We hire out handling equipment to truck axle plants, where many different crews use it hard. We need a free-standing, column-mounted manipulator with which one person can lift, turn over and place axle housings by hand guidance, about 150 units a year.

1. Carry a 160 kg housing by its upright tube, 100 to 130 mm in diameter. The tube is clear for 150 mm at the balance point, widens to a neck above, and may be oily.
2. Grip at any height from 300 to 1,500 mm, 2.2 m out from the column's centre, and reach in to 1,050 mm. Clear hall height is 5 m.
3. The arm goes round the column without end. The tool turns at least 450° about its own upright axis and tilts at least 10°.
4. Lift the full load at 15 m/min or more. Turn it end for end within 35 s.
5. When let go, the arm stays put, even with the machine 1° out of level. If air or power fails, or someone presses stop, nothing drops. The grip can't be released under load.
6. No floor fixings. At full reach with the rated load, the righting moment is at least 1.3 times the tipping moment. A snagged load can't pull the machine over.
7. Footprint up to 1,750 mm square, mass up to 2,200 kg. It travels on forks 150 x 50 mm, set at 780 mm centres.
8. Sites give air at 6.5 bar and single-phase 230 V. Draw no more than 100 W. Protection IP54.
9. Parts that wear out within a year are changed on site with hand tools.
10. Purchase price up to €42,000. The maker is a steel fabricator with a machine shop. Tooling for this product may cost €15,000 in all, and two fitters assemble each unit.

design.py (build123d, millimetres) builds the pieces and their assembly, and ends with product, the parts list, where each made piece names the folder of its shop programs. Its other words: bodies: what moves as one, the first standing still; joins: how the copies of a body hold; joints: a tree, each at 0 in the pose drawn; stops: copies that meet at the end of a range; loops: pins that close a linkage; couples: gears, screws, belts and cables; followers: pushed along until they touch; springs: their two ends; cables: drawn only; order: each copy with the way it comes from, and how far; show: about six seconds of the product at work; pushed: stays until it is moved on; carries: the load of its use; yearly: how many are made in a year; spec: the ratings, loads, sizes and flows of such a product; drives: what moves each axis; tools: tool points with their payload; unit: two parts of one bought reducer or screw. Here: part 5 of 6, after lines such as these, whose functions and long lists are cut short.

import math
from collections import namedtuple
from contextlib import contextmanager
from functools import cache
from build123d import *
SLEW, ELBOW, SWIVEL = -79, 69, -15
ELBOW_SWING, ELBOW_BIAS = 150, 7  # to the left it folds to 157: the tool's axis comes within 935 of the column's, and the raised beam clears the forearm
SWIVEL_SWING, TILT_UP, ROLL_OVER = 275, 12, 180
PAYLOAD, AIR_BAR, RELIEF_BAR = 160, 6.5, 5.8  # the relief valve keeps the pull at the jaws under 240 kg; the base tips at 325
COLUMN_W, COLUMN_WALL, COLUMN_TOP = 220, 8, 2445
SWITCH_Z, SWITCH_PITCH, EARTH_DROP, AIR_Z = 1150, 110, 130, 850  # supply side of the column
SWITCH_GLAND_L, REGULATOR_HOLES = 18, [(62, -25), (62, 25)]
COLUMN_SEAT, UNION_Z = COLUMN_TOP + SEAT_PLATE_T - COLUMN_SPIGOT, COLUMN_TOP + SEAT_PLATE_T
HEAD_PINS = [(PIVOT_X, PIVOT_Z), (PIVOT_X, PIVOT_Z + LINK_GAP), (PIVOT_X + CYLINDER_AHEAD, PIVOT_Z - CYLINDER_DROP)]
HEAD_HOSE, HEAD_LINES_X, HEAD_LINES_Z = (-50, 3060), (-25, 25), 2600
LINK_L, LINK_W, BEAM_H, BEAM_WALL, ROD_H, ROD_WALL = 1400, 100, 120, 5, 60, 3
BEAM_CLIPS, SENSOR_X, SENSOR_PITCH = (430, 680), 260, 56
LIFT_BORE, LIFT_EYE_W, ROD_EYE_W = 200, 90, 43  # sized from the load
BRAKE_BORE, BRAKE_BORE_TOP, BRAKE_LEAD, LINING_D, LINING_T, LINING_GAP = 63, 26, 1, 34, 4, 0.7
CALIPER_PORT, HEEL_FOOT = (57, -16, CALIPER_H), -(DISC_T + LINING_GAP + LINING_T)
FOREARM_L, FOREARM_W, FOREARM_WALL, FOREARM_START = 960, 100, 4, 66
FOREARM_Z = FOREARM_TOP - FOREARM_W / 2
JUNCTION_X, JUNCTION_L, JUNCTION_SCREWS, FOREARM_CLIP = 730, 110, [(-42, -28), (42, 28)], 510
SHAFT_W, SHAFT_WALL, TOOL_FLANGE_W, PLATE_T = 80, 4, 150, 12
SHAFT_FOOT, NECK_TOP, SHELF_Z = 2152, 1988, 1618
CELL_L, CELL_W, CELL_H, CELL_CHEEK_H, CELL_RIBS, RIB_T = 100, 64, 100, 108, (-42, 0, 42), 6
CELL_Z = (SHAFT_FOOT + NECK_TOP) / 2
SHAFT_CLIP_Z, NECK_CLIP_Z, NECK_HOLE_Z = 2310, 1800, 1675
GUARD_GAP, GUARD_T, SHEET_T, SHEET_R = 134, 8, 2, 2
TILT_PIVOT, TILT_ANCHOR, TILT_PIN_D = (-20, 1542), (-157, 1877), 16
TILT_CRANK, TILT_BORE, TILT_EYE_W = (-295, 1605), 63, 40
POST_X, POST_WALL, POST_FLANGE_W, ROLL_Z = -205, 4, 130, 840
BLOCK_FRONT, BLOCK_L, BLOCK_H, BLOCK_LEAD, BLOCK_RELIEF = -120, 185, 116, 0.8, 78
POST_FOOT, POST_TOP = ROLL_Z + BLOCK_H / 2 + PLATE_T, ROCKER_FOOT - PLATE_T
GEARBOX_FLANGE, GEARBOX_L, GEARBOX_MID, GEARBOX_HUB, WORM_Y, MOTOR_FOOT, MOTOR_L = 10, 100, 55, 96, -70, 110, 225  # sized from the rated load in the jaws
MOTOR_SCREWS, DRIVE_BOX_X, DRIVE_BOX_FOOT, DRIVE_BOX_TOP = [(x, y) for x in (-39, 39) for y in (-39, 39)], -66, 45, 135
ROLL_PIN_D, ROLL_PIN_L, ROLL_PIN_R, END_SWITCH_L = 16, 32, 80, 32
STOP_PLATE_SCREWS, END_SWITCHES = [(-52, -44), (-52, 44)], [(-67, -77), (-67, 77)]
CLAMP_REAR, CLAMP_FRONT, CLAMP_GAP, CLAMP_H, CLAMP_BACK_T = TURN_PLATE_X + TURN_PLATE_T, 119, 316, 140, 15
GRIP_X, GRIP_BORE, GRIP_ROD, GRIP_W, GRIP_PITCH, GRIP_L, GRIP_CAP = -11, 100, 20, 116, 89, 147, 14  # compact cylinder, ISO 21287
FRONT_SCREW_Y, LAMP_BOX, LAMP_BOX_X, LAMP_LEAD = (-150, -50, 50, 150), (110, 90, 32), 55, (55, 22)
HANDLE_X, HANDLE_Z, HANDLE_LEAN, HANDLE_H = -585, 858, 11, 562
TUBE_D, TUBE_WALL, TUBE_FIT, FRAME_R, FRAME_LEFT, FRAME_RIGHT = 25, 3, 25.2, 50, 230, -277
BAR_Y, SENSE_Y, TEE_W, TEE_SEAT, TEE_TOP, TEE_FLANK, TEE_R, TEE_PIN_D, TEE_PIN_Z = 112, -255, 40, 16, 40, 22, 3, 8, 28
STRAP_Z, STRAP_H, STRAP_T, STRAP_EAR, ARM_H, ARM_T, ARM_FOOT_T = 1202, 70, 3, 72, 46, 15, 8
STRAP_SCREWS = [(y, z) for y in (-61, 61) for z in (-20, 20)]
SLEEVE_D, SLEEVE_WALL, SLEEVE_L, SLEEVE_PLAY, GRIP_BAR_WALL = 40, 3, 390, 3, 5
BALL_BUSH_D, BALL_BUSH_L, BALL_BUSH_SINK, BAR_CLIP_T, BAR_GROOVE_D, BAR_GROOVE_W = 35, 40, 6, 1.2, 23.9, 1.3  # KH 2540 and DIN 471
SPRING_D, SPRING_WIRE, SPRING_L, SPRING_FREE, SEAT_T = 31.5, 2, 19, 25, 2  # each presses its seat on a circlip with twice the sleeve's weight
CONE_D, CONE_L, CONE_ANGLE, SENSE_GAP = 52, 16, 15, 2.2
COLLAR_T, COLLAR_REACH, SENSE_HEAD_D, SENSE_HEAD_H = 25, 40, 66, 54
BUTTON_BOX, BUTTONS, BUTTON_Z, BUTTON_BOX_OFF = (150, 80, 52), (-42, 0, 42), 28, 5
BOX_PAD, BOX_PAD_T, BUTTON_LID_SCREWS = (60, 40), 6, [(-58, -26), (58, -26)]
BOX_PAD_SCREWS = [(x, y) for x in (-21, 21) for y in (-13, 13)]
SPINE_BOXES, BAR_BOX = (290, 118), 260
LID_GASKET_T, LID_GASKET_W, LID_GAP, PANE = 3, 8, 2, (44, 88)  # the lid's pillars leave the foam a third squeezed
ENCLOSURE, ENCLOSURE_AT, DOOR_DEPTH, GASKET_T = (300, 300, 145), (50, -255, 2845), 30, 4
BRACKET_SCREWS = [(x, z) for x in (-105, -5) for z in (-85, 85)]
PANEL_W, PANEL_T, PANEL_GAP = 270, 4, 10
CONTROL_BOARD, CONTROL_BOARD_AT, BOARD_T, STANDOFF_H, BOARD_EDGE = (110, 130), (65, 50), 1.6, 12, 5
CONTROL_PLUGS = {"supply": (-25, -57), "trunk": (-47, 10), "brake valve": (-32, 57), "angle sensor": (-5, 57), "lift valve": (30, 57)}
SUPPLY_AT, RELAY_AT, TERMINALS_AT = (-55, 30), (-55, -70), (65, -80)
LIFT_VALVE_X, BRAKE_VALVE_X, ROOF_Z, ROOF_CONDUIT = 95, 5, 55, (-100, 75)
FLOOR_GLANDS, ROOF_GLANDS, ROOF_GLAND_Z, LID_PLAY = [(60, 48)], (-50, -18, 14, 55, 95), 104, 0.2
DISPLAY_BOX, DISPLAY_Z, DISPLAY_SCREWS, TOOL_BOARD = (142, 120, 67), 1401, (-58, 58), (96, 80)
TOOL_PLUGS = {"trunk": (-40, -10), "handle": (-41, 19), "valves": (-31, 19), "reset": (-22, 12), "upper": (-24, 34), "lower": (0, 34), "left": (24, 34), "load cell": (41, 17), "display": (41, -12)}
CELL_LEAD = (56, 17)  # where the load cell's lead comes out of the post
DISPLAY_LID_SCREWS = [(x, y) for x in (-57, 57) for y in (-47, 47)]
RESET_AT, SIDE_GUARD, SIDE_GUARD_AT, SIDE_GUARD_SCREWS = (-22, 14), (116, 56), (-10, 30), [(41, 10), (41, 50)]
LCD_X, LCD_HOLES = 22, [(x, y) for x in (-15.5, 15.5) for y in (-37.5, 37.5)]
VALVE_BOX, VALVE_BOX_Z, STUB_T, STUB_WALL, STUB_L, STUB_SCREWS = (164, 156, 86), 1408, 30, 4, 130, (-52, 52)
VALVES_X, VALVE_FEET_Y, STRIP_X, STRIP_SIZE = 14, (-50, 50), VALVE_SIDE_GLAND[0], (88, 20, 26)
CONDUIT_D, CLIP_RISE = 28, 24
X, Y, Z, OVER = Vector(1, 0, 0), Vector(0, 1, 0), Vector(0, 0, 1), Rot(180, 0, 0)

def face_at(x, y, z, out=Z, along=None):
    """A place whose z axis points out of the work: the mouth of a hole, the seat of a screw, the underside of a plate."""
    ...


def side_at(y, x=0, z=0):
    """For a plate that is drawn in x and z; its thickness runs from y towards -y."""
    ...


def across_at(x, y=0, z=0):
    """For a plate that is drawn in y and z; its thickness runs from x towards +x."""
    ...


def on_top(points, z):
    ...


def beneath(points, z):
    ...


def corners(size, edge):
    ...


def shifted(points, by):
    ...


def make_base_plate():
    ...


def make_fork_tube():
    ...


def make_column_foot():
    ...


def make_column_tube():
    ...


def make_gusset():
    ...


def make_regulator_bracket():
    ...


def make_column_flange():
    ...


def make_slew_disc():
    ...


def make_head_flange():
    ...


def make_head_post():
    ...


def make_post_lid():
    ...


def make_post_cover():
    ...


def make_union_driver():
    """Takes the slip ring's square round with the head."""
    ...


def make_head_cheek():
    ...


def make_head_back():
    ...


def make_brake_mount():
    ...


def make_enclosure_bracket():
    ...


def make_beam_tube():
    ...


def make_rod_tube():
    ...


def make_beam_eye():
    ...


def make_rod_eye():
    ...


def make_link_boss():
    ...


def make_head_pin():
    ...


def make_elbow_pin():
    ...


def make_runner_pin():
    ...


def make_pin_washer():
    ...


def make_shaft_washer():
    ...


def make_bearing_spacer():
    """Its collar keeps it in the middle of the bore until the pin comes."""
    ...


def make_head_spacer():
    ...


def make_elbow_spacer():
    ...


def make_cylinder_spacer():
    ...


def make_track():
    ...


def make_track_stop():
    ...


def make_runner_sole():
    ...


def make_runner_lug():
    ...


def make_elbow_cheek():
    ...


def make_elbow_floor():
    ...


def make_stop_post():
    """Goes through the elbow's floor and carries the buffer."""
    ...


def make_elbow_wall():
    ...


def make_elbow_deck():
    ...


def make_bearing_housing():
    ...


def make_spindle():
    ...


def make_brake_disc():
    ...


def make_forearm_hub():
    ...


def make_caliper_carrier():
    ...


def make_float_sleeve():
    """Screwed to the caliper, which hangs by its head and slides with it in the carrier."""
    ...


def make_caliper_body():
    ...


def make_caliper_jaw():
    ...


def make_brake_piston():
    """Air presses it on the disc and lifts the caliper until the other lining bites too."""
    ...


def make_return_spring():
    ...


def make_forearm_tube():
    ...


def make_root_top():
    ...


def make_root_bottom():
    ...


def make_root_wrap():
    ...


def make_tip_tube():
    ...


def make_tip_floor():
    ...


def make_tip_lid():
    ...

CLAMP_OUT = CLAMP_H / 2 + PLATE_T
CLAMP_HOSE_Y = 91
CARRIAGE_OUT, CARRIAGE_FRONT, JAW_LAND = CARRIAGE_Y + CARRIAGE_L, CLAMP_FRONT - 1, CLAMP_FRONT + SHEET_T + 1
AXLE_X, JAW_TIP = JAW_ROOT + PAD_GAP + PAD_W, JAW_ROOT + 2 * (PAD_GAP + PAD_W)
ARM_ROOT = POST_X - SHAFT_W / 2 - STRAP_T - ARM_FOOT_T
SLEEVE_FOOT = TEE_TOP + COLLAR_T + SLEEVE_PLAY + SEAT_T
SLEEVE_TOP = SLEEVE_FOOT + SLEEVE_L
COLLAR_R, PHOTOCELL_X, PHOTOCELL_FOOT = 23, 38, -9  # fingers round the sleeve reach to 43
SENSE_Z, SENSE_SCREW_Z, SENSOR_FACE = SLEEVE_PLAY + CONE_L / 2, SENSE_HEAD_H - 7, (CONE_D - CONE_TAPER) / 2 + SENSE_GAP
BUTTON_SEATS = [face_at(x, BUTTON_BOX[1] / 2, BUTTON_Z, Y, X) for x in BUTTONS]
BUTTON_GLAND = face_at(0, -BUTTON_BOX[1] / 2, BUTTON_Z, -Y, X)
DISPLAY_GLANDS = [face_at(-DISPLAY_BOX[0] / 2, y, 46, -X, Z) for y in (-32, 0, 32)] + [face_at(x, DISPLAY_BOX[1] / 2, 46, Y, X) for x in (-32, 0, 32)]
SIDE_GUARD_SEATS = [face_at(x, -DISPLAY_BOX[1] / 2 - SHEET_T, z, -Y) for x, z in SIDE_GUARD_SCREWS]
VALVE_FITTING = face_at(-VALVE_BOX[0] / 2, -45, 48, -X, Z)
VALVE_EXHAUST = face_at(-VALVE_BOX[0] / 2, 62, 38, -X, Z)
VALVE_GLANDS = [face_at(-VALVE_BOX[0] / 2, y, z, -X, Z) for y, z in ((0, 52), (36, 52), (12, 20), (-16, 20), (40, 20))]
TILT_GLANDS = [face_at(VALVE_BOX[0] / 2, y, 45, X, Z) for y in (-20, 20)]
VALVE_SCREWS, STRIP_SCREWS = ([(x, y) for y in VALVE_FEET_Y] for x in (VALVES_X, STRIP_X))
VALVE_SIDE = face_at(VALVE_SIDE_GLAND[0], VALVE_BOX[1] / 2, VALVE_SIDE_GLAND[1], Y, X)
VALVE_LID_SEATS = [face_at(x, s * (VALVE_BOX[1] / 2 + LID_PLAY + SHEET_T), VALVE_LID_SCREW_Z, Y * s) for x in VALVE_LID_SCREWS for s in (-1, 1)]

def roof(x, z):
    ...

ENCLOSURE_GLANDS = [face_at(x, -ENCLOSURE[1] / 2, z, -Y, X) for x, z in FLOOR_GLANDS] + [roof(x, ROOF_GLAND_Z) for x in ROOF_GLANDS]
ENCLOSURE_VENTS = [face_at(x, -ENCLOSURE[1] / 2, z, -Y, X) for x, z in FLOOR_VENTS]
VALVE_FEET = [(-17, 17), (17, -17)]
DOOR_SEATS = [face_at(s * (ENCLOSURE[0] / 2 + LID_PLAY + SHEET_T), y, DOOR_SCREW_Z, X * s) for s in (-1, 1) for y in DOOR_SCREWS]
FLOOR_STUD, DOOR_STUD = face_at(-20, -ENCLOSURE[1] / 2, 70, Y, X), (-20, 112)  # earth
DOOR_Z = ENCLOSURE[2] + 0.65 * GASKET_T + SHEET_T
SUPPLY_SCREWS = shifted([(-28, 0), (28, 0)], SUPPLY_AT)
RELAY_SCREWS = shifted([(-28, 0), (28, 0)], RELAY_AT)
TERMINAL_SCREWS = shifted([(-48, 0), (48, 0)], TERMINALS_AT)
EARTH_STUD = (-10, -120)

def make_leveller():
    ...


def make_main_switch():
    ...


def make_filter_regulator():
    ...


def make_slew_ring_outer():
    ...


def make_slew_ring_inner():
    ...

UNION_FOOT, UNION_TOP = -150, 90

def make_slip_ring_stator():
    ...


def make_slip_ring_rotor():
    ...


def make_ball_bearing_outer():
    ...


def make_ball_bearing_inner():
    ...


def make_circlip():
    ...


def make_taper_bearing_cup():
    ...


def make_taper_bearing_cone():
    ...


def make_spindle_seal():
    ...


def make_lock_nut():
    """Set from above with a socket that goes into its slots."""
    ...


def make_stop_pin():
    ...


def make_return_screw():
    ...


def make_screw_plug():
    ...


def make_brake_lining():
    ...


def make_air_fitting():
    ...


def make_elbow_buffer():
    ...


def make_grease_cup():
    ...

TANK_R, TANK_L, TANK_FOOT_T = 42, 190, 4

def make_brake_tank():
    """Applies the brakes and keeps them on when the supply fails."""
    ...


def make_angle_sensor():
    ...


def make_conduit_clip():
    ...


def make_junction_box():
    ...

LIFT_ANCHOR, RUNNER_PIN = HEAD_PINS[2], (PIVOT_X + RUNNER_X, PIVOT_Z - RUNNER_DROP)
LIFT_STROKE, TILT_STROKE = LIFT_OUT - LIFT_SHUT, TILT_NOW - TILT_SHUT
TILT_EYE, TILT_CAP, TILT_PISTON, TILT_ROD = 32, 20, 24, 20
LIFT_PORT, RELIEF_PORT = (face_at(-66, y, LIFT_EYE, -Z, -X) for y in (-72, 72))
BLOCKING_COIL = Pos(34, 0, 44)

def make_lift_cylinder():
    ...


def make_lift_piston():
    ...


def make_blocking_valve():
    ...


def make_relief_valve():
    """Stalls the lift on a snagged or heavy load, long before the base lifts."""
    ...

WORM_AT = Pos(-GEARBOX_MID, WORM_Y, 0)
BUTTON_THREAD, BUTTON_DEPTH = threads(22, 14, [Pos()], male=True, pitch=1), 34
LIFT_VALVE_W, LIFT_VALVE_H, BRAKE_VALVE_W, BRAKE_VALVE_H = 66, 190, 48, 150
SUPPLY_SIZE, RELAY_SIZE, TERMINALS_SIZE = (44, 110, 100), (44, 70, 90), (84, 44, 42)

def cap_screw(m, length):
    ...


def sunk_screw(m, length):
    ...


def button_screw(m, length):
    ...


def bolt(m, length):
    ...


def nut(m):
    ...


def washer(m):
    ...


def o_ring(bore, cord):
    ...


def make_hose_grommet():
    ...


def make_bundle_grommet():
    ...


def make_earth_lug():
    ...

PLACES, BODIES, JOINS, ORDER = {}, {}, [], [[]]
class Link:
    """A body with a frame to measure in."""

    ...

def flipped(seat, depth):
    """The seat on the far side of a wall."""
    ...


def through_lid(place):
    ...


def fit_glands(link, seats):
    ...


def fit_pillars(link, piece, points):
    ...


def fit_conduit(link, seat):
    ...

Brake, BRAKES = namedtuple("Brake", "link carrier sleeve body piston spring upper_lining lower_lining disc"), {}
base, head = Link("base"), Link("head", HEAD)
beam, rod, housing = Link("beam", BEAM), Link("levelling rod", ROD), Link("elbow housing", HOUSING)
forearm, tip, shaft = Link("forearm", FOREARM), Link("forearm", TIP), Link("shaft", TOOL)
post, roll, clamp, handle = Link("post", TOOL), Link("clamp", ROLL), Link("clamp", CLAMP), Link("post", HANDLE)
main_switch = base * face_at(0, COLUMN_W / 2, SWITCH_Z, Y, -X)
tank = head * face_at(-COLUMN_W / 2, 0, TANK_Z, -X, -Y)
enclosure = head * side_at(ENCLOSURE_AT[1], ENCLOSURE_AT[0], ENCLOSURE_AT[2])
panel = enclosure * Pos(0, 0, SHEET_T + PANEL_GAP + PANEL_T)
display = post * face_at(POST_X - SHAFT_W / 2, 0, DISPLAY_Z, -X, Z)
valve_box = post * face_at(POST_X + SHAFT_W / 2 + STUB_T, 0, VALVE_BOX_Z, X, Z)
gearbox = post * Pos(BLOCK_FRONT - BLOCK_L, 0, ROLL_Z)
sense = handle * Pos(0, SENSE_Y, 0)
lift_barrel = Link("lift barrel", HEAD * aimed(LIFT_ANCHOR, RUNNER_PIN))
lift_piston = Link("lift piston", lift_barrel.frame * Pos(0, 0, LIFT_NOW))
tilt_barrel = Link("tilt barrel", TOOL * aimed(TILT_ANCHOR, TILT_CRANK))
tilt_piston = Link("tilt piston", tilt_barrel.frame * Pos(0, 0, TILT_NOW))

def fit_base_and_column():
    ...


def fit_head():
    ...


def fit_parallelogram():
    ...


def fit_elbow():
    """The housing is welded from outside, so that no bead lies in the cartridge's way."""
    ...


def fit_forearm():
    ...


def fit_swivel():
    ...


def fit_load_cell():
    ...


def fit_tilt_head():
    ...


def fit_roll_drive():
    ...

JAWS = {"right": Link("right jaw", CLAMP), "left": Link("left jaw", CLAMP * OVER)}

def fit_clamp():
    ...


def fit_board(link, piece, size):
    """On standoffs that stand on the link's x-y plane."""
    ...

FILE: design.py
def fit_tool_boxes():
    with display.aside("display box"):
        box = display.put("Display box")
        display.put_all("Standoff M3x12", on_top(corners(TOOL_BOARD, BOARD_EDGE), 0), -Z, 15, press=box)
        fit_glands(display, DISPLAY_GLANDS)
        fit_pillars(display, "Long pillar", DISPLAY_LID_SCREWS)
        fit_board(display, "Tool board", TOOL_BOARD)
        display.put("Side guard", side_at(-DISPLAY_BOX[1] / 2), -Y, 10)
        display.screws("Sheet screw 4.2x9.5", SIDE_GUARD_SEATS)
    display.screws("Button screw M4x8", on_top([(x, 0) for x in DISPLAY_SCREWS], SHEET_T))
    display.put("Lead grommet", Pos(*CELL_LEAD, SHEET_T), Z, 70, snap="Post tube-1")
    top, feet = DISPLAY_BOX[2] + SHEET_T, shifted(LCD_HOLES, (LCD_X, 0))
    with display.aside("display lid", Z, 40):
        lid = display.put("Display lid", Pos(0, 0, DISPLAY_BOX[2]))
        display.put_all("Standoff M3x12", beneath(feet, top), Z, 15, press=lid)
        display.put("Display gasket", Pos(0, 0, DISPLAY_BOX[2] - LID_GASKET_T), -Z, 20, glue=lid)
        display.put("Display pane", Pos(LCD_X, 0, top), Z, 10, glue=lid)
        display.put("Display", Pos(LCD_X, 0, top - STANDOFF_H - BOARD_T), -Z, 20)
        display.screws("Cap screw M3x8", beneath(feet, top - STANDOFF_H - BOARD_T))
        display.put_all("Push button", [Pos(*RESET_AT, top)], travel=BUTTON_DEPTH + 5)
        display.put_all("Button nut", beneath([RESET_AT], DISPLAY_BOX[2]), travel=BUTTON_DEPTH)
    display.screws("Button screw M4x10", on_top(DISPLAY_LID_SCREWS, top))
    with valve_box.aside("valve box", Z / 20 - X, 200):
        box = valve_box.put("Valve box")
        valve_box.put_all("Clinch nut M4", beneath(VALVE_SCREWS + STRIP_SCREWS, 0), travel=5, press=box)
        fit_glands(valve_box, [*VALVE_GLANDS, *TILT_GLANDS, VALVE_SIDE])
        fit_conduit(valve_box, VALVE_FITTING)
        valve_box.put_all("Exhaust silencer", [VALVE_EXHAUST], travel=18)
        valve_box.put_all("Thin nut M12x1", [flipped(VALVE_EXHAUST, SHEET_T)], travel=14, before=through_lid)
    valve_box.screws("Button screw M4x8", on_top([(x, 0) for x in STUB_SCREWS], SHEET_T))
    valve_box.put("Terminal strip", Pos(STRIP_X, 0, SHEET_T) * Rot(0, 0, 90), Z, 90)
    valve_box.screws("Cap screw M4x10", on_top(STRIP_SCREWS, SHEET_T + 3))
    valve_box.put("Tool valves", Pos(VALVES_X, 0, SHEET_T), Z, 90)
    valve_box.screws("Cap screw M4x30", on_top(VALVE_SCREWS, SHEET_T + 22))
    with valve_box.aside("valve lid", Z, 90):
        lid = valve_box.put("Valve box lid")
        valve_box.put("Valve gasket", Pos(0, 0, VALVE_BOX[2] + LID_GAP - LID_GASKET_T), -Z, 90, glue=lid)
    valve_box.screws("Sheet screw 4.2x9.5", VALVE_LID_SEATS)


BOX_PAD_AT = Pos(0, BUTTON_BOX_OFF, -BOX_PAD_T)
BUTTON_BOXES = {
    "upper": (handle * face_at(BUTTON_BOX_OFF, -TUBE_D / 2 - BOX_PAD_T, SPINE_BOXES[0], -Y, Z), ("Push button", "Push button", "Stop button")),
    "lower": (handle * face_at(BUTTON_BOX_OFF, -TUBE_D / 2 - BOX_PAD_T, SPINE_BOXES[1], -Y, Z), ("Red lamp", "Green lamp", "Amber lamp")),
    "left": (handle * face_at(BUTTON_BOX_OFF, BAR_Y + TUBE_D / 2 + BOX_PAD_T, BAR_BOX, Y, -Z), ("Push button",) * 3),
}


def fit_button_box(name):
    box, buttons = BUTTON_BOXES[name]
    with box.aside(name + " button box", Z, 20):
        box.put("Button box")
        fit_pillars(box, "Short pillar", BUTTON_LID_SCREWS)
    box.screws("Button screw M5x8", on_top(shifted(BOX_PAD_SCREWS, (0, BUTTON_BOX_OFF)), SHEET_T))
    fit_glands(box, [BUTTON_GLAND])
    box.put_all("Button plate", [BUTTON_SEATS[1]], travel=10)
    box.put_all("Button nut", [flipped(seat, SHEET_T) for seat in BUTTON_SEATS], Z, 50)
    for piece, seat in zip(buttons, BUTTON_SEATS):
        box.put_all(piece, [seat * Pos(0, 0, SHEET_T)], travel=BUTTON_DEPTH + 5)
    with box.aside(name + " button lid", Z, 5):
        lid = box.put("Button lid", Pos(0, 0, BUTTON_BOX[2]))
        box.put("Button gasket", Pos(0, 0, BUTTON_BOX[2] - LID_GASKET_T), -Z, 10, glue=lid)
    box.screws("Button screw M4x10", on_top(BUTTON_LID_SCREWS, BUTTON_BOX[2] + SHEET_T))


def tee_places(y):
    return [Pos(0, y, 0), Pos(0, y, HANDLE_H) * OVER]


def fit_tees(y):
    for place in tee_places(y):
        tee = (handle * place).put("Tube tee", way=-Z, travel=30)
        (handle * place).put("Tee pin", across_at(TEE_FLANK - TEE_W, 0, TEE_PIN_Z), -X, TEE_W + 5, press=tee)


def lock_tees(y):
    handle.screws("Set screw M8x10", [place * face_at(TUBE_D / 2 + 10, 0, 0, X) for place in tee_places(y)])


SENSE_HEAD_FOOT = SLEEVE_TOP - CONE_L - SLEEVE_PLAY
SLEEVE_ENDS = {"lower seat": face_at(0, 0, SLEEVE_FOOT, -Z), "upper seat": Pos(0, 0, SLEEVE_TOP)}
COLLARS = [Pos(0, 0, TEE_TOP), Pos(0, 0, HANDLE_H - TEE_TOP) * OVER]


def fit_handle():
    strap = post * Pos(POST_X, 0, STRAP_Z)
    with post.aside("handle", -X, 150):
        with handle.aside("left handle"):
            frame = handle.put("Handle frame")
            with handle.aside("sensor bar", -Y, 450):
                bar = handle.put("Sensor bar", Pos(0, BAR_Y, 0))
                BUTTON_BOXES["left"][0].put("Bar pad", BOX_PAD_AT, Z, 20, weld=bar)
                fit_button_box("left")
                fit_tees(BAR_Y)
            lock_tees(BAR_Y)
        with handle.aside("spine", -Y, 380):
            spine = handle.put("Handle spine")
            arm = post.put("Handle arm", side_at(ARM_T / 2, ARM_ROOT, STRAP_Z), X, weld=spine)
            foot = post.put("Arm foot", across_at(ARM_ROOT, 0, STRAP_Z), X, weld=arm)
            band = strap.put("Handle strap", way=X, weld=foot)
            for name in ("upper", "lower"):
                BUTTON_BOXES[name][0].put("Spine pad", BOX_PAD_AT, Z, 20, weld=spine)
            fit_button_box("upper")
            fit_button_box("lower")
            fit_tees(0)
        lock_tees(0)
        with handle.aside("sensitive grip", -Y, 70):
            shaft_name, sleeve = sense.put("Grip bar"), Link("grip sleeve", sense.frame)
            with sleeve.aside("sleeve", Z, 500):
                tube = sleeve.put("Grip sleeve", Pos(0, 0, SLEEVE_FOOT))
                sleeve.put_all("Ball bush", [end * Pos(0, 0, -BALL_BUSH_SINK - BALL_BUSH_L) for end in SLEEVE_ENDS.values()], travel=55, press=tube)
                sleeve.put("Sense cone", Pos(0, 0, SLEEVE_TOP - CONE_L), Z, 20, glue=tube)
            for name, end in SLEEVE_ENDS.items():
                sense.put_all("Bar circlip", [end * Pos(0, 0, -BAR_CLIP_T)], travel=100, snap=shaft_name)
                Link(name, sense.frame).put_all("Spring seat", [end], travel=100)
                sense.put_all("Centring spring", [end * Pos(0, 0, SEAT_T)], travel=100)
            top = sense * Pos(0, 0, SENSE_HEAD_FOOT)
            top.put("Sense head", travel=110)
            top.screws("Set screw M8x16", [face_at(0, -TUBE_D / 2 - 16, SENSE_SCREW_Z, -Y)])
            top.put_all("Handle sensor", [face_at(0, SENSOR_FACE, SENSE_Z, Y)], travel=25)
            top.put_all("Thin nut M8x1", [face_at(0, SENSE_HEAD_D / 2, SENSE_Z, Y)], travel=25)
            for collar in COLLARS:
                (sense * collar).put("Grip collar", way=-Z, travel=55)
                (sense * collar).screws("Set screw M5x10", [face_at(0, TUBE_D / 2 + 10, 4.5, Y)])
                (sense * collar).put("Photocell", Pos(PHOTOCELL_X, 0, PHOTOCELL_FOOT), -Z, 40)
                (sense * collar).put_all("Thin nut M12x1", beneath([(PHOTOCELL_X, 0)], 0), travel=15)
            fit_tees(SENSE_Y)
        lock_tees(SENSE_Y)
        handle.put_all("Tube plug", [face_at(0, FRAME_RIGHT, z, -Y) for z in (0, HANDLE_H)], travel=15, press=frame)
    strap.put("Strap plate", across_at(SHAFT_W / 2), X, 20)
    strap.screws("Cap screw M6x16", [face_at(SHAFT_W / 2 - 1 - STRAP_T, y, z, -X) for y, z in STRAP_SCREWS])
    JOINS.append([band, "Post tube-1", "clamp"])


door = enclosure * Pos(0, 0, DOOR_Z) * OVER
EARTH_STUDS = {"enclosure": enclosure * FLOOR_STUD, "door": door * Pos(*DOOR_STUD, 0)}


def fit_earth(link, sheet):
    """The link's origin lies on the outside of the sheet, and z points inward. The coat is masked under the lug."""
    link.put("Stud bolt M4x12", way=-Z, travel=15, press=sheet)
    link.put("Earth lug", Pos(0, 0, SHEET_T), travel=15)
    link.put("Nut M4", Pos(0, 0, SHEET_T + 1), travel=15)


def fit_enclosure():
    with enclosure.aside("enclosure"):
        case = enclosure.put("Enclosure")
        for piece, x in (("Lift valve", LIFT_VALVE_X), ("Brake valve", BRAKE_VALVE_X)):
            enclosure.put_all(piece, [roof(x, ROOF_Z)], travel=10)
            enclosure.screws("Cap screw M5x10", [roof(x, ROOF_Z) * seat for seat in beneath(VALVE_FEET, -SHEET_T)])
        enclosure.put_all("Panel spacer", on_top(BRACKET_SCREWS, SHEET_T), travel=150)
        with panel.aside("mounting panel", Z, 150):
            back = panel * Pos(0, 0, -PANEL_T)
            sheet = back.put("Mounting panel")
            board = back * Pos(*CONTROL_BOARD_AT, 0)
            board.put_all("Standoff M3x12", on_top(corners(CONTROL_BOARD, BOARD_EDGE), 0), -Z, 15, press=sheet)
            fit_board(board, "Control board", CONTROL_BOARD)
            for piece, at, screws in (("Power supply", SUPPLY_AT, SUPPLY_SCREWS), ("Safety relay", RELAY_AT, RELAY_SCREWS), ("Terminals", TERMINALS_AT, TERMINAL_SCREWS)):
                panel.put(piece, Pos(*at, 0), travel=20)
                panel.screws("Cap screw M4x8", on_top(screws, 3))
            panel.put("Earth lug", Pos(*EARTH_STUD, 0), travel=10)
            panel.screws("Cap screw M4x8", on_top([EARTH_STUD], 1))
        fit_earth(EARTH_STUDS["enclosure"], case)
        fit_glands(enclosure, ENCLOSURE_GLANDS)
        fit_conduit(enclosure, roof(*ROOF_CONDUIT))
        enclosure.put_all("Vent plug", ENCLOSURE_VENTS, travel=15)
        enclosure.put_all("Thin nut M12x1.5", [flipped(seat, SHEET_T) for seat in ENCLOSURE_VENTS], travel=10, before=through_lid)
    panel.screws("Cap screw M6x25", on_top(BRACKET_SCREWS, 0))
    with enclosure.aside("door", Z, 40):
        sheet = door.put("Enclosure door")
        fit_earth(EARTH_STUDS["door"], sheet)
        enclosure.put("Door gasket", Pos(0, 0, DOOR_Z - SHEET_T - GASKET_T), -Z, 40, glue=sheet)
    enclosure.screws("Sheet screw 4.2x9.5", DOOR_SEATS)


@cache
def fit_all():
    for fit in (fit_base_and_column, fit_head, fit_parallelogram, fit_elbow, fit_forearm, fit_swivel, fit_load_cell, fit_tilt_head, fit_tool_boxes, fit_handle,
                fit_roll_drive, fit_clamp, fit_enclosure):
        fit()


fit_all()


# ======================================================================== cables and hoses

def at(link, *points):
    return [(link.body, Vector(link.point(*point))) for point in points]


def through(link, seat, first, second):
    """Two corners on the axis of a gland or a hole, so far outside its seat."""
    return at(link * seat, (0, 0, first), (0, 0, second))


def cable(d, radius, *runs, finish="black rubber"):
    """Laid from corner to corner, each corner rounded to the radius or as far as its two legs allow."""
    bodies, points = zip(*[corner for run in runs for corner in run])
    legs = [b - a for a, b in zip(points, points[1:])]
    turns = [0, *(math.tan(math.radians(a.get_angle(b)) / 2) for a, b in zip(legs, legs[1:])), 0]
    room = [leg.length / max(a + b, 1e-9) for leg, a, b in zip(legs, turns, turns[1:])]
    way = [(bodies[0], points[0], legs[0])]
    for k in range(1, len(legs)):
        cut = turns[k] * min(radius, room[k - 1], room[k])
        for leg, side in ((legs[k - 1], -cut), (legs[k], cut)):
            point = points[k] + leg.normalized() * side
            if (point - way[-1][1]).length > 2:
                way.append((bodies[k], point, leg))
    if (points[-1] - way[-1][1]).length <= 2:
        way.pop()
    way.append((bodies[-1], points[-1], legs[-1]))
    return {"d": d, "finish": finish, "through": [[body, list(point), list(leg.normalized())] for body, point, leg in way]}


PLUG_H = 7  # a lead ends in its plug, this far above the board
BRAKE_PORTS = {name: Link(name + " caliper", brake.link.frame) * Pos(*CALIPER_PORT) for name, brake in BRAKES.items()}


def supply_lines():
    """Mains and air: up the column, through the slip ring and its union, out of the head post; then air to the lift cylinder."""
    foot, top, wall = UNION_Z + UNION_FOOT, UNION_Z + UNION_TOP, COLUMN_W / 2
    air_in, air_out = enclosure * roof(BRAKE_VALVE_X, ROOF_Z), enclosure * roof(LIFT_VALVE_X, ROOF_Z)
    (air_x, mains_x), (hole_x, hole_z), (gland_x, gland_z) = HEAD_LINES_X, HEAD_HOSE, FLOOR_GLANDS[0]
    return [
        cable(8, 40, at(base, (0, wall - SWITCH_GLAND_L, SWITCH_Z), (0, 16, SWITCH_Z), (0, 16, foot))),
        cable(3, 12, at(main_switch, (32, -45, 12), (32, -EARTH_DROP, 2.5), (17, -EARTH_DROP, 2.5)), finish="#7fb520 plastic"),
        cable(12, 60, at(base, (0, wall + 30, AIR_Z), (0, -12, AIR_Z), (0, -12, foot))),
        cable(8, 70, at(head, (11, 0, top), (11, 0, HEAD_LINES_Z), (mains_x, -70, HEAD_LINES_Z), (mains_x, -wall, HEAD_LINES_Z), (mains_x, -150, HEAD_LINES_Z), (95, -205, 2490)),
              through(enclosure, ENCLOSURE_GLANDS[0], 165, 30), at(enclosure, (gland_x, TERMINALS_AT[1] - TERMINALS_SIZE[1] / 2, gland_z))),
        cable(12, 50, at(head, (-10, 0, top), (-10, 0, HEAD_LINES_Z), (air_x, -80, HEAD_LINES_Z), (air_x, -160, HEAD_LINES_Z), (-125, -190, 2670), (-125, -190, 3050)),
              at(air_in, (0, 120, 55), (0, BRAKE_VALVE_W / 2, 55))),
        cable(12, 50, at(air_in, (BRAKE_VALVE_W / 2, 0, 40)), at(air_out, (-LIFT_VALVE_W / 2, 0, 40))),
        cable(12, 45, at(air_out, (0, LIFT_VALVE_W / 2, 35), (0, 88, 35)), at(head, (60, -222, 3090), (hole_x, -222, hole_z + 25), (hole_x, -150, hole_z), (hole_x, -72, hole_z), (hole_x, -72, 2840)),
              through(lift_barrel, LIFT_PORT, 130, 54)),
        cable(5, 30, at(air_out, (0, 8, LIFT_VALVE_H - 7), (0, 75, LIFT_VALVE_H - 7)), at(head, (hole_x + 11, -190, hole_z + 2), (hole_x + 11, -55, hole_z + 2), (hole_x + 11, -55, 2880)),
              through(lift_barrel, LIFT_PORT * BLOCKING_COIL, 80, 0)),  # two cores of the lift valve's lead run on to the blocking valve
    ]

def enclosure_lines():
    roof_y, deck, (out_x, out_z) = ENCLOSURE[1] / 2, STANDOFF_H + BOARD_T - PANEL_T + PLUG_H, ROOF_CONDUIT
    plugs = dict(zip(CONTROL_PLUGS, shifted(CONTROL_PLUGS.values(), CONTROL_BOARD_AT)))
    tool_air, brake_air, brake_coil, angle, lift_coil = ROOF_GLANDS

    def to_board(x, plug):
        return at(enclosure, (x, plugs[plug][1], ROOF_GLAND_Z)) + at(panel, (*plugs[plug], deck + 30), (*plugs[plug], deck))

    def to_conduit(x):
        return at(enclosure, (x, roof_y - 48, ROOF_GLAND_Z), (out_x, roof_y - 48, out_z))

    def on_panel(d, finish, *points):
        return cable(d, 4 * d, at(panel, *points), finish=finish)
    return [
        *[cable(5, 24, at(enclosure, (x, roof_y + high, ROOF_Z), (x, roof_y + high + 28, ROOF_Z), (gland, roof_y + high + 28, ROOF_GLAND_Z)), to_board(gland, plug))
          for x, high, gland, plug in ((LIFT_VALVE_X, LIFT_VALVE_H, lift_coil, "lift valve"), (BRAKE_VALVE_X, BRAKE_VALVE_H, brake_coil, "brake valve"))],
        cable(5, 40, at(beam, (SENSOR_X, -LINK_W / 2 - 12, -22), (SENSOR_X, -LINK_W / 2 - 12, -70), (SENSOR_X - 70, -170, -90)), at(head, (230, -250, 3250)),
              at(enclosure, (angle, roof_y + 250, ROOF_GLAND_Z)), to_board(angle, "angle sensor")),
        inside(8, 30, ARM_CONDUIT, at(enclosure, (BRAKE_VALVE_X - BRAKE_VALVE_W / 2, roof_y + 66, ROOF_Z - 12), (tool_air, roof_y + 66, ROOF_Z - 12), (tool_air, roof_y + 66, ROOF_GLAND_Z)) + to_conduit(tool_air)),
        inside(6, 22, ARM_CONDUIT, at(enclosure, (BRAKE_VALVE_X - 12, roof_y + 58, ROOF_Z + BRAKE_VALVE_W / 2), (brake_air, roof_y + 58, ROOF_GLAND_Z)) + to_conduit(brake_air)),
        inside(8, 28, ARM_CONDUIT, at(panel, (*plugs["trunk"], deck), (*plugs["trunk"], 52), (-10, 108, 56), (out_x, 108, 60)), finish="grey plastic"),
        *[cable(6, 50, at(enclosure, (BRAKE_VALVE_X + x, roof_y + up, ROOF_Z - BRAKE_VALVE_W / 2), (BRAKE_VALVE_X + x, roof_y + up, -25), (back, roof_y + up, -25), (back - 5, -140, -25)),
                at(BRAKE_PORTS[name], (0, reach, high), (0, 0, high), (0, 0, 10)))
          for name, x, up, back, reach, high in (("slew brake", 0, 34, -172, 230, 120), ("second slew brake", -12, 25, -160, 100, 90))],
        cable(6, 40, at(enclosure, (BRAKE_VALVE_X + 12, roof_y + 46, ROOF_Z - BRAKE_VALVE_W / 2), (BRAKE_VALVE_X + 12, roof_y + 46, -12), (-190, roof_y + 46, -12)),
              at(tank, *[(x, y, TANK_FOOT_T + TANK_R) for x, y in ((110, TANK_L / 2 + 55), (0, TANK_L / 2 + 55), (0, TANK_L / 2))])),
        on_panel(7, "grey plastic", (55, -80, 42), (55, -80, 128), (-55, -12, 128), (-55, -12, 100)),  # L, N and PE to the supply
        on_panel(3, "#7fb520 plastic", (36, -102, 12), (36, EARTH_STUD[1], 3), (EARTH_STUD[0] + 17, EARTH_STUD[1], 2.5)),
        cable(3, 12, at(panel, (28, -102, 30), (28, -126, 30)), at(EARTH_STUDS["enclosure"], (40, 0, SHEET_T + 2.5), (17, 0, SHEET_T + 2.5)), finish="#7fb520 plastic"),
        cable(3, 20, at(panel, (95, -70, 42), (95, -70, 80), (125, 0, 110), (110, -110, 122)), at(EARTH_STUDS["door"], (50, 0, SHEET_T + 2.5), (17, 0, SHEET_T + 2.5)), finish="#7fb520 plastic"),
        on_panel(5, "grey plastic", (-55, -25, 50), (-55, -35, 50)),  # 24 V to the stop relay
        on_panel(7, "grey plastic", (-33, -45, 45), (plugs["supply"][0], -45, 45), (*plugs["supply"], 45), (*plugs["supply"], deck)),  # 24 V, switched 24 V, both stop channels and the reset
    ]


CLIP_Y, BOX_Y, BOX_START, BOX_FOOT = LINK_W / 2 + CLIP_RISE, -FOREARM_W / 2 - 28, JUNCTION_X - JUNCTION_L / 2, FOREARM_Z - 42
ARM_CONDUIT = cable(
    CONDUIT_D, 260, through(enclosure, roof(*ROOF_CONDUIT), 6, 200), at(head, (150, -160, 3215)),
    at(beam, *[(x, -CLIP_Y, 0) for x in (BEAM_CLIPS[0] - 90, *BEAM_CLIPS, BEAM_CLIPS[-1] + 130)]),
    at(housing, (-760, -66, 2850), (-560, -60, 2615)),
    at(forearm, (5, 50, 2535), (110, -92, 2750), (245, -90, FOREARM_Z + 55), (FOREARM_CLIP - 60, -CLIP_Y, FOREARM_Z), (BOX_START, -CLIP_Y, FOREARM_Z)))
TOOL_CONDUIT = cable(
    CONDUIT_D, 200, at(forearm, (JUNCTION_X + 30, BOX_Y, BOX_FOOT), (JUNCTION_X + 30, BOX_Y, 2790), (570, 0, 2630), (490, 100, 2420), (690, 170, 2390)),
    at(shaft, *[(0, SHAFT_W / 2 + CLIP_RISE, SHAFT_CLIP_Z + z) for z in (140, 0, -45)], (65, 125, 2130), (50, 125, 1990),
       *[(0, SHAFT_W / 2 + CLIP_RISE, NECK_CLIP_Z + z) for z in (55, 0, -45)], (0, 120, 1620)),
    at(post, (-210, 180, 1420), (-210, 180, 1195)), through(valve_box, VALVE_FITTING, 131, 6))


def inside(d, radius, conduit, corners, finish="black rubber", backward=False):
    """A line that comes by these corners to the mouth of a conduit, and runs on through it."""
    way = [[body, point, [-v for v in direction]] for body, point, direction in conduit["through"][::-1]] if backward else conduit["through"]
    lead = cable(d, radius, corners, [(way[0][0], Vector(way[0][1]))], finish=finish)
    return {**lead, "through": lead["through"][:-1] + way}


def arm_lines():
    valves = VALVE_FITTING * Pos(0, 0, -28)
    return [
        ARM_CONDUIT, TOOL_CONDUIT,
        inside(8, 32, TOOL_CONDUIT, at(valve_box, (VALVES_X - 28, -33, 54)) + at(valve_box * valves, (0, 0, 0)), backward=True),
        inside(8, 24, TOOL_CONDUIT, at(valve_box, (STRIP_X, -36, SHEET_T + STRIP_SIZE[2])) + at(valve_box * valves, (0, 0, 0)), "grey plastic", True),
        cable(6, 200, at(forearm, (BOX_START, BOX_Y - 16, FOREARM_Z - 28), (FOREARM_CLIP - 60, -102, FOREARM_Z - 14), (250, -112, FOREARM_Z + 35), (130, -106, 2750), (35, 15, 2560)),
              at(housing, (-500, -60, 2840)), at(beam, (1060, -66, -30)), at(housing, (-350, -112, 3030), (-100, -112, 3030), (30, -112, 3130), (139, -112, 3130)), at(BRAKE_PORTS["elbow brake"], (0, 0, 70), (0, 0, 10))),
        cable(6, 40, at(forearm, (JUNCTION_X - 10, BOX_Y, BOX_FOOT), (JUNCTION_X - 10, BOX_Y, 2810), (JUNCTION_X + 30, BOX_Y + 36, 2830)), at(BRAKE_PORTS["swivel brake"], (0, 0, 120), (0, 0, 10)), finish="grey plastic"),
    ]


def tool_lines():
    deck, below, beside = STANDOFF_H + BOARD_T + PLUG_H, DISPLAY_GLANDS[:3], DISPLAY_GLANDS[3:]
    clamp_hole, lamp_x, lamp_z = clamp * across_at(CLAMP_REAR, CLAMP_HOSE_Y), LAMP_BOX_X - LAMP_BOX[1] / 2 + 20, -CLAMP_OUT - LAMP_BOX[2] + 16
    ports = GRIP_L - 8 - CARRIAGE_OUT
    tilt_ports = (TILT_EYE + TILT_CAP / 2, TILT_EYE + 1.5 * TILT_CAP + TILT_PISTON + TILT_STROKE)
    sensor, rail = SENSE_HEAD_FOOT + SENSE_Z, TUBE_D / 2 + 14

    def into_display(seat, outside, plug, off=(0, 0)):
        return through(display, seat * Pos(*off, 0), outside, -32) + at(display, (*TOOL_PLUGS[plug], deck))

    def from_valves(seat, depth, outside):
        return through(valve_box, seat, -depth, outside)

    def from_strip(seat, outside):
        return from_valves(seat, VALVE_BOX[0] / 2 + STRIP_X - STRIP_SIZE[1] / 2, outside)

    def from_switch(k):
        return at(post * Pos(BLOCK_FRONT + PLATE_T + 1 - END_SWITCH_L, END_SWITCHES[k][0], ROLL_Z + END_SWITCHES[k][1]), (0, 0, 0), (-18, 0, 0), (-45, -6, 0))

    def from_buttons(name):
        return through(BUTTON_BOXES[name][0], BUTTON_GLAND, -48, 48)

    def from_photocell(collar):
        return at(sense * collar, (PHOTOCELL_X, 0, PHOTOCELL_FOOT), (PHOTOCELL_X, 0, -38))
    hose_gland, switch_gland, lamp_gland, valves_gland, motor_gland = VALVE_GLANDS
    motor, strip_top = gearbox * WORM_AT * Pos(0, 0, MOTOR_FOOT), SHEET_T + STRIP_SIZE[2]
    return [
        cable(7, 35, from_valves(VALVE_SIDE, (VALVE_BOX[1] - STRIP_SIZE[0]) / 2, 62), at(post, (-215, -135, 1290), (-262, -70, 1255)), into_display(below[0], 72, "trunk")),
        cable(6, 30, from_strip(valves_gland, 55), at(post, (-140, 66, 1262), (-250, 66, 1258)), into_display(below[2], 64, "valves")),
        cable(6, 18, at(valve_box, (STRIP_X, 14, strip_top), (STRIP_X, 14, 48), (VALVES_X - 28, 14, 48)), finish="grey plastic"),  # the valves' coils
        cable(6, 18, at(valve_box, (VALVES_X - 14, 48, SHEET_T + 22), (VALVES_X - 14, 48, 50)), through(valve_box, VALVE_EXHAUST, -34, -6)),  # the tool valves' exhaust
        cable(7, 40, from_strip(motor_gland, 62), at(post, (-250, -92, 1250)), at(motor, (DRIVE_BOX_X, 0, MOTOR_L + 55), (DRIVE_BOX_X, 0, DRIVE_BOX_TOP + 16))),
        *[cable(4, 30, from_switch(k), at(motor, (75, -40, z), (50, -62 - 5 * k, -20), (DRIVE_BOX_X, -75 - 5 * k, DRIVE_BOX_FOOT + 25), (DRIVE_BOX_X, -46, DRIVE_BOX_FOOT + 25)))
          for k, z in enumerate((-150, -33))],
        *[cable(2, 10, at(display, (RESET_AT[0], RESET_AT[1] + 2 * pole, DISPLAY_BOX[2] + SHEET_T - BUTTON_DEPTH), (TOOL_PLUGS["reset"][0], TOOL_PLUGS["reset"][1] + pole, deck))) for pole in (-1, 1)],
        cable(4, 20, at(shaft, (0, 0, CELL_Z - CELL_H / 2), (0, 0, SHELF_Z - 30), (-70, 0, SHELF_Z - 40)), at(post, (POST_X, 0, 1540), (POST_X, 0, POST_TOP - 2)),
              at(display, (CELL_LEAD[0] - 2, CELL_LEAD[1], -28), (*CELL_LEAD, -10), (*CELL_LEAD, 51), (12, CELL_LEAD[1], 51), (12, CELL_LEAD[1], deck + 2), (*TOOL_PLUGS["load cell"], deck))),
        cable(4, 14, at(display, (LCD_X, -12, DISPLAY_BOX[2] + SHEET_T - STANDOFF_H - BOARD_T), (LCD_X, -12, 46), (*TOOL_PLUGS["display"], deck + 8), (*TOOL_PLUGS["display"], deck)), finish="grey plastic"),
        cable(6, 24, from_buttons("upper"), at(post, (-425, -30, 1270), (-380, 125, 1340)), into_display(beside[0], 58, "upper")),
        cable(6, 24, from_buttons("lower"), at(post, (-462, -26, 1120), (-412, -45, 1290), (-375, 135, 1385)), into_display(beside[1], 66, "lower")),
        cable(6, 24, from_buttons("left"), at(post, (-395, 150, 1420)), into_display(beside[2], 74, "left")),
        *[cable(2, 8, at(box, (math.copysign(10, x), y, BUTTON_Z), (x - math.copysign(10, x), y, BUTTON_Z))) for box, _ in BUTTON_BOXES.values() for x in BUTTONS if x for y in (11, 17)],
        cable(4, 30, at(sense, (0, SENSOR_FACE + 30, sensor), (0, 85, sensor), (rail, 100, HANDLE_H - 5)), at(handle, (rail + 4, -45, HANDLE_H - 5)), at(post, (-380, -10, 1262)),
              into_display(below[1], 62, "handle", (2, 0))),
        cable(4, 16, from_photocell(COLLARS[1]), at(handle, (rail + 8, -200, HANDLE_H), (rail + 8, -42, HANDLE_H)), at(post, (-378, -6, 1266)), into_display(below[1], 58, "handle", (-1, 2))),
        cable(4, 16, from_photocell(COLLARS[0]), at(handle, (rail, -200, 0), (rail, 16, 0), (rail, 16, 420)), at(post, (-380, 8, 1262)), into_display(below[1], 66, "handle", (-1, -2))),
        *[cable(6, 24, from_valves(seat, 42 - VALVES_X, 45), at(post, (-110, y, 1600)), at(tilt_barrel, (-68, y, port), (-37.5, y, port))) for seat, y, port in zip(TILT_GLANDS, (20, -20), tilt_ports)],
        cable(8, 45, from_valves(hose_gland, 54 + VALVES_X, 70), at(post, (-110, 120, 1130), (-150, 170, 760), (-190, 130, 640)), at(clamp_hole, (0, 4, -70), (0, 4, 52)),
              at(clamp, (-28, 72, 63), (-28, ports, 63))),  # twin hose
        cable(4, 45, at(valve_box, (STRIP_X, 36, strip_top)), from_valves(switch_gland, 32, 80), at(post, (-100, 112, 1120), (-140, 165, 765), (-182, 116, 650)),
              at(clamp_hole, (6, -3, -62), (6, -3, 34)), at(clamp, (-41, 66, 64), (-41, ports, 64))),
        cable(4, 45, from_strip(lamp_gland, 75), at(post, (-118, 112, 1120), (-158, 162, 755), (-196, 104, 632)), at(clamp_hole, (-4, -6, -76), (-4, -6, 30)),
              at(clamp, (LAMP_LEAD[0], 72, -48), (*LAMP_LEAD, -48), (*LAMP_LEAD, lamp_z), (LAMP_LEAD[0], 0, lamp_z), (lamp_x, 0, lamp_z))),
    ]


# Electrics
# 230 V, 0.45 A: main switch (fuse 2 A) - 3 x 1 mm2 in the column - slip ring (5 A) - terminals - power supply; earth to a stud each on column, panel, enclosure and door.
# 24 V, 4 A: power supply - stop relay - Control board - trunk (3 x 1.5 mm2, RS-485 pair, two stop pairs, reset) in the conduits - terminal strip in the valve box - Tool board.
# 24 V switched, 3.3 A at most: from the stop relay's contacts (6 A) to the lift valve, the brake valve, the tool valves and the roll motor.
# 5 V, 0.1 A: a regulator on each board, for the controller, the bus driver, the load cell and the display. The Control board biases the bus.
# Lift valve 0.2 A: Control board, 0 to 10 V set value; its pressure sensor to an analog input; 5 mm lead through the roof.
# Blocking valve 0.1 A: Control board, transistor; two cores of that lead.
# Brake valve 0.1 A: Control board, transistor; 5 mm lead through the roof. Without current, or without supply air, it lets the tank's air into the four calipers.
# Angle sensor: Control board, analog input; 5 mm lead through the roof. With the roll's encoder it tells the controller where the tool would meet the floor; the lift is stopped above that.
# Roll motor, 2.6 A at most: its own drive, limited to 63 W, on the bus; 7 mm lead from the terminal strip. Its brake closes without current. The two end switches go to that drive, by 4 mm leads.
# Tool valves 0.13 A each, grip switch, grip lamp: Tool board, driver and input; a 6 mm lead to the terminal strip, and leads from there.
# The 3/2 valve feeds the opening side of the jaws, and only while the load cell reads empty and the lift valve's pressure sensor shows the load gone, with the blocking valve open and the arm at rest.
# Load cell: Tool board, HX711; shielded 4 mm lead inside the neck and the post, apart from the valves' wiring.
# Handle sensor: Tool board, analog and switch inputs; 4 mm leads along the handle frame.
# Buttons and lamps: Tool board; one 6 mm lead a box. Each of the stop button's two contacts has its own pair to the stop relay, which also sees a short between them.
# It cuts the switched 24 V until the reset button under the display is pressed: the blocking valve shuts the lift cylinder, the brakes bite, and check valves keep the jaws shut.
CABLES = supply_lines() + enclosure_lines() + arm_lines() + tool_lines()

# ======================================================================== product

def hinge(name, on, moves, link, at, axis, swing=None, **words):
    return {"name": name, "type": "hinge", "on": on, "moves": moves, "at": link.point(*at), "axis": link.way(axis), **({"range": list(swing)} if swing else {}), **words}


def slide(name, on, moves, link, axis, travel, **words):
    return {"name": name, "type": "slide", "on": on, "moves": moves, "at": link.point(), "axis": link.way(axis), "range": list(travel), **words}


def stop(joint, at, *between):
    return {"joint": joint, "at": at, "between": list(between)}


def air_force(bore, rod=0, bar=AIR_BAR):
    """Newtons."""
    return bar / 10 * math.pi / 4 * (bore ** 2 - rod ** 2)


def lever(pivot, start, end):
    """The arm of a cylinder about a pivot, in metres."""
    return abs((Vector(end) - Vector(start)).normalized().cross(Vector(pivot) - Vector(start)).Z) / 1000


LIFT_TORQUE = round(air_force(LIFT_BORE, bar=RELIEF_BAR) * lever(HEAD_PINS[0], LIFT_ANCHOR, RUNNER_PIN))
TILT_TORQUE = round(air_force(TILT_BORE, TILT_ROD) * lever(TILT_PIVOT, TILT_ANCHOR, TILT_CRANK))
BRAKE_TRAVEL = 2 * LINING_GAP
ELBOW_RANGE, SWIVEL_RANGE = (ELBOW_BIAS - ELBOW_SWING - ELBOW, ELBOW_BIAS + ELBOW_SWING - ELBOW), (-SWIVEL_SWING - SWIVEL, SWIVEL_SWING - SWIVEL)
LOAD_CENTRE = clamp.point(AXLE_X)

if __name__ == "__main__":
    assembly = Compound(children=[
        *[place * make_base_plate() for place in PLACES["Base plate"]],  # Base plate
        *[place * make_fork_tube() for place in PLACES["Fork tube"]],  # Fork tube
        *[place * make_leveller() for place in PLACES["Leveller"]],  # Leveller
        *[place * nut(20) for place in PLACES["Nut M20"]],  # Nut M20
        *[place * make_column_foot() for place in PLACES["Column foot"]],  # Column foot
        *[place * make_column_tube() for place in PLACES["Column tube"]],  # Column tube
        *[place * make_gusset() for place in PLACES["Gusset"]],  # Gusset
        *[place * make_column_flange() for place in PLACES["Column flange"]],  # Column flange
        *[place * make_regulator_bracket() for place in PLACES["Regulator bracket"]],  # Regulator bracket
        *[place * washer(20) for place in PLACES["Washer M20"]],  # Washer M20
        *[place * bolt(20, 60) for place in PLACES["Bolt M20x60"]],  # Bolt M20x60
        *[place * make_hose_grommet() for place in PLACES["Hose grommet"]],  # Hose grommet
        *[place * make_main_switch() for place in PLACES["Main switch"]],  # Main switch
        *[place * cap_screw(6, 16) for place in PLACES["Cap screw M6x16"]],  # Cap screw M6x16
        *[place * make_earth_lug() for place in PLACES["Earth lug"]],  # Earth lug
        *[place * cap_screw(4, 8) for place in PLACES["Cap screw M4x8"]],  # Cap screw M4x8
        *[place * make_filter_regulator() for place in PLACES["Filter regulator"]],  # Filter regulator
        *[place * cap_screw(6, 75) for place in PLACES["Cap screw M6x75"]],  # Cap screw M6x75
        *[place * make_slew_disc() for place in PLACES["Slew disc"]],  # Slew disc
        *[place * make_slew_ring_outer() for place in PLACES["Slew ring outer"]],  # Slew ring outer
        *[place * make_slew_ring_inner() for place in PLACES["Slew ring inner"]],  # Slew ring inner
        *[place * bolt(16, 60) for place in PLACES["Bolt M16x60"]],  # Bolt M16x60
        *[place * make_slip_ring_stator() for place in PLACES["Slip ring stator"]],  # Slip ring stator
        *[place * make_slip_ring_rotor() for place in PLACES["Slip ring rotor"]],  # Slip ring rotor
        *[place * make_head_flange() for place in PLACES["Head flange"]],  # Head flange
        *[place * make_head_post() for place in PLACES["Head post"]],  # Head post
        *[place * make_post_lid() for place in PLACES["Post lid"]],  # Post lid
        *[place * make_head_back() for place in PLACES["Head back"]],  # Head back
        *[place * make_head_cheek() for place in PLACES["Head cheek"]],  # Head cheek
        *[place * make_head_spacer() for place in PLACES["Head spacer"]],  # Head spacer
        *[place * make_cylinder_spacer() for place in PLACES["Cylinder spacer"]],  # Cylinder spacer
        *[place * make_brake_mount() for place in PLACES["Brake mount"]],  # Brake mount
        *[place * make_enclosure_bracket() for place in PLACES["Enclosure bracket"]],  # Enclosure bracket
        *[place * make_bundle_grommet() for place in PLACES["Bundle grommet"]],  # Bundle grommet
        *[place * cap_screw(12, 50) for place in PLACES["Cap screw M12x50"]],  # Cap screw M12x50
        *[place * make_union_driver() for place in PLACES["Union driver"]],  # Union driver
        *[place * make_post_cover() for place in PLACES["Post cover"]],  # Post cover
        *[place * button_screw(5, 8) for place in PLACES["Button screw M5x8"]],  # Button screw M5x8
        *[place * make_brake_tank() for place in PLACES["Brake tank"]],  # Brake tank
        *[place * button_screw(6, 12) for place in PLACES["Button screw M6x12"]],  # Button screw M6x12
        *[place * make_caliper_body() for place in PLACES["Caliper body"]],  # Caliper body
        *[place * make_brake_piston() for place in PLACES["Brake piston"]],  # Brake piston
        *[place * make_brake_lining() for place in PLACES["Brake lining"]],  # Brake lining
        *[place * o_ring(58, 3) for place in PLACES["O-ring 58x3"]],  # O-ring 58x3
        *[place * make_return_spring() for place in PLACES["Return spring"]],  # Return spring
        *[place * make_return_screw() for place in PLACES["Return screw"]],  # Return screw
        *[place * make_screw_plug() for place in PLACES["Screw plug"]],  # Screw plug
        *[place * make_caliper_jaw() for place in PLACES["Caliper jaw"]],  # Caliper jaw
        *[place * cap_screw(8, 60) for place in PLACES["Cap screw M8x60"]],  # Cap screw M8x60
        *[place * make_air_fitting() for place in PLACES["Air fitting"]],  # Air fitting
        *[place * make_caliper_carrier() for place in PLACES["Caliper carrier"]],  # Caliper carrier
        *[place * make_float_sleeve() for place in PLACES["Float sleeve"]],  # Float sleeve
        *[place * cap_screw(10, 70) for place in PLACES["Cap screw M10x70"]],  # Cap screw M10x70
        *[place * cap_screw(10, 60) for place in PLACES["Cap screw M10x60"]],  # Cap screw M10x60
        *[place * make_beam_tube() for place in PLACES["Beam tube"]],  # Beam tube
        *[place * make_beam_eye() for place in PLACES["Beam eye"]],  # Beam eye
        *[place * make_link_boss() for place in PLACES["Link boss"]],  # Link boss
        *[place * make_track() for place in PLACES["Track"]],  # Track
        *[place * make_track_stop() for place in PLACES["Track stop"]],  # Track stop
        *[place * make_circlip() for place in PLACES["Circlip"]],  # Circlip
        *[place * make_ball_bearing_outer() for place in PLACES["Ball bearing outer"]],  # Ball bearing outer
        *[place * make_ball_bearing_inner() for place in PLACES["Ball bearing inner"]],  # Ball bearing inner
        *[place * make_bearing_spacer() for place in PLACES["Bearing spacer"]],  # Bearing spacer
        *[place * make_runner_sole() for place in PLACES["Runner sole"]],  # Runner sole
        *[place * make_runner_lug() for place in PLACES["Runner lug"]],  # Runner lug
        *[place * washer(12) for place in PLACES["Washer M12"]],  # Washer M12
        *[place * cap_screw(12, 35) for place in PLACES["Cap screw M12x35"]],  # Cap screw M12x35
        *[place * bolt(16, 70) for place in PLACES["Bolt M16x70"]],  # Bolt M16x70
        *[place * nut(16) for place in PLACES["Nut M16"]],  # Nut M16
        *[place * make_angle_sensor() for place in PLACES["Angle sensor"]],  # Angle sensor
        *[place * button_screw(5, 10) for place in PLACES["Button screw M5x10"]],  # Button screw M5x10
        *[place * make_conduit_clip() for place in PLACES["Conduit clip"]],  # Conduit clip
        *[place * button_screw(4, 10) for place in PLACES["Button screw M4x10"]],  # Button screw M4x10
        *[place * make_rod_tube() for place in PLACES["Rod tube"]],  # Rod tube
        *[place * make_rod_eye() for place in PLACES["Rod eye"]],  # Rod eye
        *[place * make_head_pin() for place in PLACES["Head pin"]],  # Head pin
        *[place * make_pin_washer() for place in PLACES["Pin washer"]],  # Pin washer
        *[place * sunk_screw(12, 30) for place in PLACES["Sunk screw M12x30"]],  # Sunk screw M12x30
        *[place * make_lift_cylinder() for place in PLACES["Lift cylinder"]],  # Lift cylinder
        *[place * make_lift_piston() for place in PLACES["Lift piston"]],  # Lift piston
        *[place * make_blocking_valve() for place in PLACES["Blocking valve"]],  # Blocking valve
        *[place * make_relief_valve() for place in PLACES["Relief valve"]],  # Relief valve
        *[place * make_runner_pin() for place in PLACES["Runner pin"]],  # Runner pin
        *[place * make_shaft_washer() for place in PLACES["Shaft washer"]],  # Shaft washer
        *[place * sunk_screw(10, 25) for place in PLACES["Sunk screw M10x25"]],  # Sunk screw M10x25
        *[place * make_elbow_floor() for place in PLACES["Elbow floor"]],  # Elbow floor
        *[place * make_stop_post() for place in PLACES["Stop post"]],  # Stop post
        *[place * make_elbow_wall() for place in PLACES["Elbow wall"]],  # Elbow wall
        *[place * make_elbow_deck() for place in PLACES["Elbow deck"]],  # Elbow deck
        *[place * make_elbow_cheek() for place in PLACES["Elbow cheek"]],  # Elbow cheek
        *[place * make_elbow_spacer() for place in PLACES["Elbow spacer"]],  # Elbow spacer
        *[place * make_bearing_housing() for place in PLACES["Bearing housing"]],  # Bearing housing
        *[place * make_taper_bearing_cup() for place in PLACES["Taper bearing cup"]],  # Taper bearing cup
        *[place * make_taper_bearing_cone() for place in PLACES["Taper bearing cone"]],  # Taper bearing cone
        *[place * make_spindle_seal() for place in PLACES["Spindle seal"]],  # Spindle seal
        *[place * make_spindle() for place in PLACES["Spindle"]],  # Spindle
        *[place * make_lock_nut() for place in PLACES["Lock nut"]],  # Lock nut
        *[place * cap_screw(10, 30) for place in PLACES["Cap screw M10x30"]],  # Cap screw M10x30
        *[place * make_grease_cup() for place in PLACES["Grease cup"]],  # Grease cup
        *[place * make_elbow_buffer() for place in PLACES["Elbow buffer"]],  # Elbow buffer
        *[place * make_elbow_pin() for place in PLACES["Elbow pin"]],  # Elbow pin
        *[place * make_brake_disc() for place in PLACES["Brake disc"]],  # Brake disc
        *[place * make_forearm_tube() for place in PLACES["Forearm tube"]],  # Forearm tube
        *[place * make_root_wrap() for place in PLACES["Root wrap"]],  # Root wrap
        *[place * make_root_top() for place in PLACES["Root top"]],  # Root top
        *[place * make_root_bottom() for place in PLACES["Root bottom"]],  # Root bottom
        *[place * make_forearm_hub() for place in PLACES["Forearm hub"]],  # Forearm hub
        *[place * make_tip_tube() for place in PLACES["Tip tube"]],  # Tip tube
        *[place * make_tip_floor() for place in PLACES["Tip floor"]],  # Tip floor
        *[place * make_tip_lid() for place in PLACES["Tip lid"]],  # Tip lid
        *[place * make_junction_box() for place in PLACES["Junction box"]],  # Junction box
        *[place * cap_screw(4, 10) for place in PLACES["Cap screw M4x10"]],  # Cap screw M4x10
        *[place * cap_screw(10, 55) for place in PLACES["Cap screw M10x55"]],  # Cap screw M10x55
        *[place * make_stop_pin() for place in PLACES["Stop pin"]],  # Stop pin
